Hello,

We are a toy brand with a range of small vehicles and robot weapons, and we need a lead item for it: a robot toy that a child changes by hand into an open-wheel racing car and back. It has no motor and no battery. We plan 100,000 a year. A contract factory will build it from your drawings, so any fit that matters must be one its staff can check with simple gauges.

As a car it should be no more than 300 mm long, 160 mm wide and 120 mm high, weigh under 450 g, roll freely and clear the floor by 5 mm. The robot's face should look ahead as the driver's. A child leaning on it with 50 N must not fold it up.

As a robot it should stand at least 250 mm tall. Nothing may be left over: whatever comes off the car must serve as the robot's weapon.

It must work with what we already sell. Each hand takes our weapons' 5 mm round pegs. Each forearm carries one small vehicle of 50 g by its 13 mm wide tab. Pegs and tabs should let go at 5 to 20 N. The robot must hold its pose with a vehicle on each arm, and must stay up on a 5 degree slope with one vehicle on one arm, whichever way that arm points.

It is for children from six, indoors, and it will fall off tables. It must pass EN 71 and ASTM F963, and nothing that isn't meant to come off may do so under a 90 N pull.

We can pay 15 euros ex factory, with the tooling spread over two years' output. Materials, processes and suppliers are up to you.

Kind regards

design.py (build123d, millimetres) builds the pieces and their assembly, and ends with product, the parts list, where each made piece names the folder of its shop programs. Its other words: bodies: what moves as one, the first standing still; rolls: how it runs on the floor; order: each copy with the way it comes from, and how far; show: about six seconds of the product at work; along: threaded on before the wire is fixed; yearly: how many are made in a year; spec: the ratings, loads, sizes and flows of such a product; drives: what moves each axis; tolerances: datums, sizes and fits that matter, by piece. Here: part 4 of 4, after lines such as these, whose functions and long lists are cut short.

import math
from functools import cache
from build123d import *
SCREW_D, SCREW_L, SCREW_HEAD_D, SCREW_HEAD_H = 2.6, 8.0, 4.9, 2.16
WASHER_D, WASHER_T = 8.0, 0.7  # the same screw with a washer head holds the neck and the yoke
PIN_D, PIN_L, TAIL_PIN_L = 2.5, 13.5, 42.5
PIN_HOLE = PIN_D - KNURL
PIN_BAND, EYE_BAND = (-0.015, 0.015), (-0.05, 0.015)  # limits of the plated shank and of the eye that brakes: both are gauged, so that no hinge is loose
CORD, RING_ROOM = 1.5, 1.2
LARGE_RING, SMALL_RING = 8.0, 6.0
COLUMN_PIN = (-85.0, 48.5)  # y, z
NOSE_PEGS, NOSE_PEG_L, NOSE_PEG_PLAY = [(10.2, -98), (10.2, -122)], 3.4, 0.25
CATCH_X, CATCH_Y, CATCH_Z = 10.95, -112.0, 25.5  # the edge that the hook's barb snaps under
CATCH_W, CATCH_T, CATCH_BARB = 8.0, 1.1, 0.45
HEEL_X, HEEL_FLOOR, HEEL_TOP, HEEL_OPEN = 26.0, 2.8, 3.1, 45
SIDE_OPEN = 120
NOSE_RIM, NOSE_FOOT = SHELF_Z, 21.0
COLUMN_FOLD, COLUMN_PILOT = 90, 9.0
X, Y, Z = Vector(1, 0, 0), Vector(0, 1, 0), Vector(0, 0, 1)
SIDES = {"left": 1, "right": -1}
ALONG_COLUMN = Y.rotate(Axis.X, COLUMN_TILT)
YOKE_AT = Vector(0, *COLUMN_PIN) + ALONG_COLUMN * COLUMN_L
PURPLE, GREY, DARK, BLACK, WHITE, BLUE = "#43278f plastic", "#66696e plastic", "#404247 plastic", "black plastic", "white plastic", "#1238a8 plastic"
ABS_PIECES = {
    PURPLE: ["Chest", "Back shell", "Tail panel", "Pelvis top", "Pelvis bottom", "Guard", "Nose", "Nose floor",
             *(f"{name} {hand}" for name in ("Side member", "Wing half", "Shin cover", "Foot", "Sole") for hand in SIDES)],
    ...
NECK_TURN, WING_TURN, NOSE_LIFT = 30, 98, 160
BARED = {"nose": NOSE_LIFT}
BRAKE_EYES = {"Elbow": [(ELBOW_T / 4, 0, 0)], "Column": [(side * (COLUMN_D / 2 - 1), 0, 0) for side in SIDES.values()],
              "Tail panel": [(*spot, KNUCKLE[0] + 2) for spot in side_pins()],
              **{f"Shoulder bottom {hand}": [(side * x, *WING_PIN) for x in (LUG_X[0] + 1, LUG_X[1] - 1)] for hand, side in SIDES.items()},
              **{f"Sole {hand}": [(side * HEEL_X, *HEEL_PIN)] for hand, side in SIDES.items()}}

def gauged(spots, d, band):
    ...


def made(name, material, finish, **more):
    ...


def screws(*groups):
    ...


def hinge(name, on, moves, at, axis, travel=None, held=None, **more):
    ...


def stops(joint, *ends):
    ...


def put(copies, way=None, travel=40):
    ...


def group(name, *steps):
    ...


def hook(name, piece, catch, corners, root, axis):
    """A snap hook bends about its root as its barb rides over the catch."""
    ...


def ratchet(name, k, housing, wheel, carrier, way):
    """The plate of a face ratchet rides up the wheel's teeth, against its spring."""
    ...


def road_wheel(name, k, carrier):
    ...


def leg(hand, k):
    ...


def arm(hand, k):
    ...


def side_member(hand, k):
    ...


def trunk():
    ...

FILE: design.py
def bow():
    """Nose, front wing and yoke come off as one: with the yoke folded, a fist holds them as the robot's weapon."""
    return {
        "bodies": {"nose": ["Nose-1", "Nose floor-1", "Front wing-1", "Hinge pin-7", *screws("nose", "front wing")],
                   "column": ["Column-1", "Small ring-2", "Washer screw-2"], "yoke": ["Yoke-1"]},
        "joins": [["Hinge pin-7", "Nose floor-1", "press"]],
        # the nose pegs and hooks into both shins alike; its slide is counted from the left one
        "joints": [{"name": "nose", "type": "slide", "on": "left shin", "moves": "nose", "at": [*NOSE_PEGS[0], NOSE_RIM], "axis": list(Z), "range": [0, NOSE_LIFT], "comes_out": True},
                   hinge("yoke fold", "nose", "column", (0, *COLUMN_PIN), -X, (0, COLUMN_FOLD), ("Hinge pin-7", "Column-1"), after=BARED),
                   # the yoke turns all round only while its column stands, and is set straight to be folded
                   hinge("steering", "column", "yoke", YOKE_AT, ALONG_COLUMN, held=("Small ring-2", "Yoke-1"), after=BARED)],
        "stops": stops("yoke fold", (0, "Column-1", "Nose-1"), (COLUMN_FOLD, "Column-1", "Nose floor-1")),
        "order": [group("floor", put("Nose floor-1"), put("Column-1", Z), put("Hinge pin-7", X)),
                  group("bow", put("Nose-1"), put("@floor", -Z), put(screws("nose"), -Z), put("Front wing-1", -Z), put(screws("front wing"), -Z),
                        put("Small ring-2", ALONG_COLUMN), put("Yoke-1", ALONG_COLUMN), put("Washer screw-2", ALONG_COLUMN))],
    }


def nose_hook(hand):
    side = SIDES[hand]
    return hook(f"{hand} nose hook", "Nose floor-1", f"Shin cover {hand}-1", ((side * (CATCH_X - 2), CATCH_Y - CATCH_W / 2 - 1, CATCH_Z - 3), (side * (CATCH_X + 1), CATCH_Y + CATCH_W / 2 + 1, NOSE_RIM - 0.2)),
                (side * (CATCH_X - CATCH_T / 2), CATCH_Y, NOSE_RIM), Y * side)


HANDS = list(zip(SIDES, (1, 2)))
UNITS = [trunk(), ratchet("waist", 3, "pelvis", "Ratchet wheel-1", "torso", -X), *(unit for hand, k in HANDS for unit in (
    ratchet(f"{hand} hip", k, f"{hand} thigh", "Hip shaft-1", "pelvis", X * SIDES[hand]), road_wheel(f"{hand} front wheel", k, f"{hand} foot"),
    road_wheel(f"{hand} rear wheel", k + 2, f"{hand} side"), leg(hand, k), arm(hand, k), side_member(hand, k), nose_hook(hand))), bow()]


def gathered(key):
    return [entry for unit in UNITS for entry in unit.get(key, [])]


def each(**moves):
    """The same moves on both sides."""
    return {f"{hand} {joint}": value for joint, value in moves.items() for hand in SIDES}


product = {
    "name": "Transforming race car robot toy",
    "yearly": 100000,
    "pieces": {
        **{name: entry for finish, names in ABS_PIECES.items() for one in names for name, entry in made(one, "ABS", finish).items()},
        **{name: entry for one in ("Hip shaft", "Ratchet wheel", "Ratchet plate", "Spring cap", "Shoulder wheel", "Tongue", "Neck post") for name, entry in made(one, "acetal (POM)", DARK).items()},
        **made("Leaf", "acetal (POM)", DARK, flexible=True),
        **{name: entry for one in ("Axle", "Hinge pin", "Tail pin") for name, entry in made(one, "cold-heading steel C10C", "nickel").items()},
        **made("Spring", "spring steel", "spring steel"),
        "Screw": {"bought": "TAPPING 2.6x8"},
        "Washer screw": {"bought": f"washer-head tapping screw {SCREW_D} x {SCREW_L:g} for plastics, washer {WASHER_D:g}", "material": "steel", "finish": "zinc steel",
                         "threads": [{"male": True, "d": SCREW_D, "pitch": -1, "from": [0, 0, 0], "to": [0, 0, -SCREW_L]}]},
        **{name: {"bought": f"ORING {bore:g}x{CORD}"} for name, bore in (("Large ring", LARGE_RING), ("Small ring", SMALL_RING))},
    },
    "bodies": {name: copies for unit in UNITS for name, copies in unit.get("bodies", {}).items()},
    **{key: gathered(key) for key in ("joins", "joints", "stops", "limbs", "followers", "springs", "bends", "tools")},
    "drives": [],  # it has no motor: every axis is worked by hand
    "rolls": {"along": list(-Y), "wheels": [[f"{hand} {end} wheel", f"Wheel-{k + first}"] for end, first in (("front", 0), ("rear", 2)) for hand, k in HANDS]},
    "order": gathered("order") + [
        group("legs", put("@hips"), *gathered("onto hips"), put("Pelvis bottom-1", -Z), put("@waist ratchet", Z), put("Pelvis top-1", Z), put(screws("pelvis"), -Z)),
        group("back", put("Back shell-1"), put(["Leaf-5", "Leaf-6"], -Y)),
        put("Chest-1"), {"put": ["@legs"], "path": [[0, 5, 0], [0, 0, -60]]}, put("@left arm", Y, 110), put("@right arm", Y, 110), put("@collar", Z), put("@back", Y),
        put(screws("torso"), Y), put("Back block-1", Y), put(screws("back block"), Y), put("Tail panel-1", Y), put(screws("tail"), Y),
        put("@left side", X, 60), put("@right side", -X, 60), put(["Tail pin-1", "Tail pin-2"], Z, 70),
        put(["Wing half left-1", "Wing half right-1"], Z, 60), put("Hinge pin-3", X), put("Hinge pin-4", -X), put("@bow", Z, 100)],
    "show": [
        {"move": {"roll": 120, "neck": NECK_TURN}, "seconds": 1},
        {"move": {"nose": NOSE_LIFT, "neck": 0, **each(side=SIDE_OPEN)}, "seconds": 1},
        {"move": {"waist": 90, "steering": 90, **each(shoulder=90, heel=HEEL_OPEN)}, "seconds": 1.2},
        {"move": {**each(wing=90), "steering": 0, "right hip": -30, "right knee": 60, "right ankle": 30}, "seconds": 1},
        {"move": {**each(swing=30, elbow=60, forearm=30, wrist=45), "yoke fold": COLUMN_FOLD, "left hip": -30, "left knee": 60, "left ankle": 30, "right hip": 0, "right knee": 0, "right ankle": 0}, "seconds": 1.2},
    ],
    "tolerances": {**{name: gauged(spots, PIN_HOLE, EYE_BAND) for name, spots in BRAKE_EYES.items()},
                   **{name: gauged([(0, 0, -PIN_L / 2)], PIN_D, PIN_BAND) for name in ("Hinge pin", "Tail pin")}},
    "spec": {"grams": 350},
}
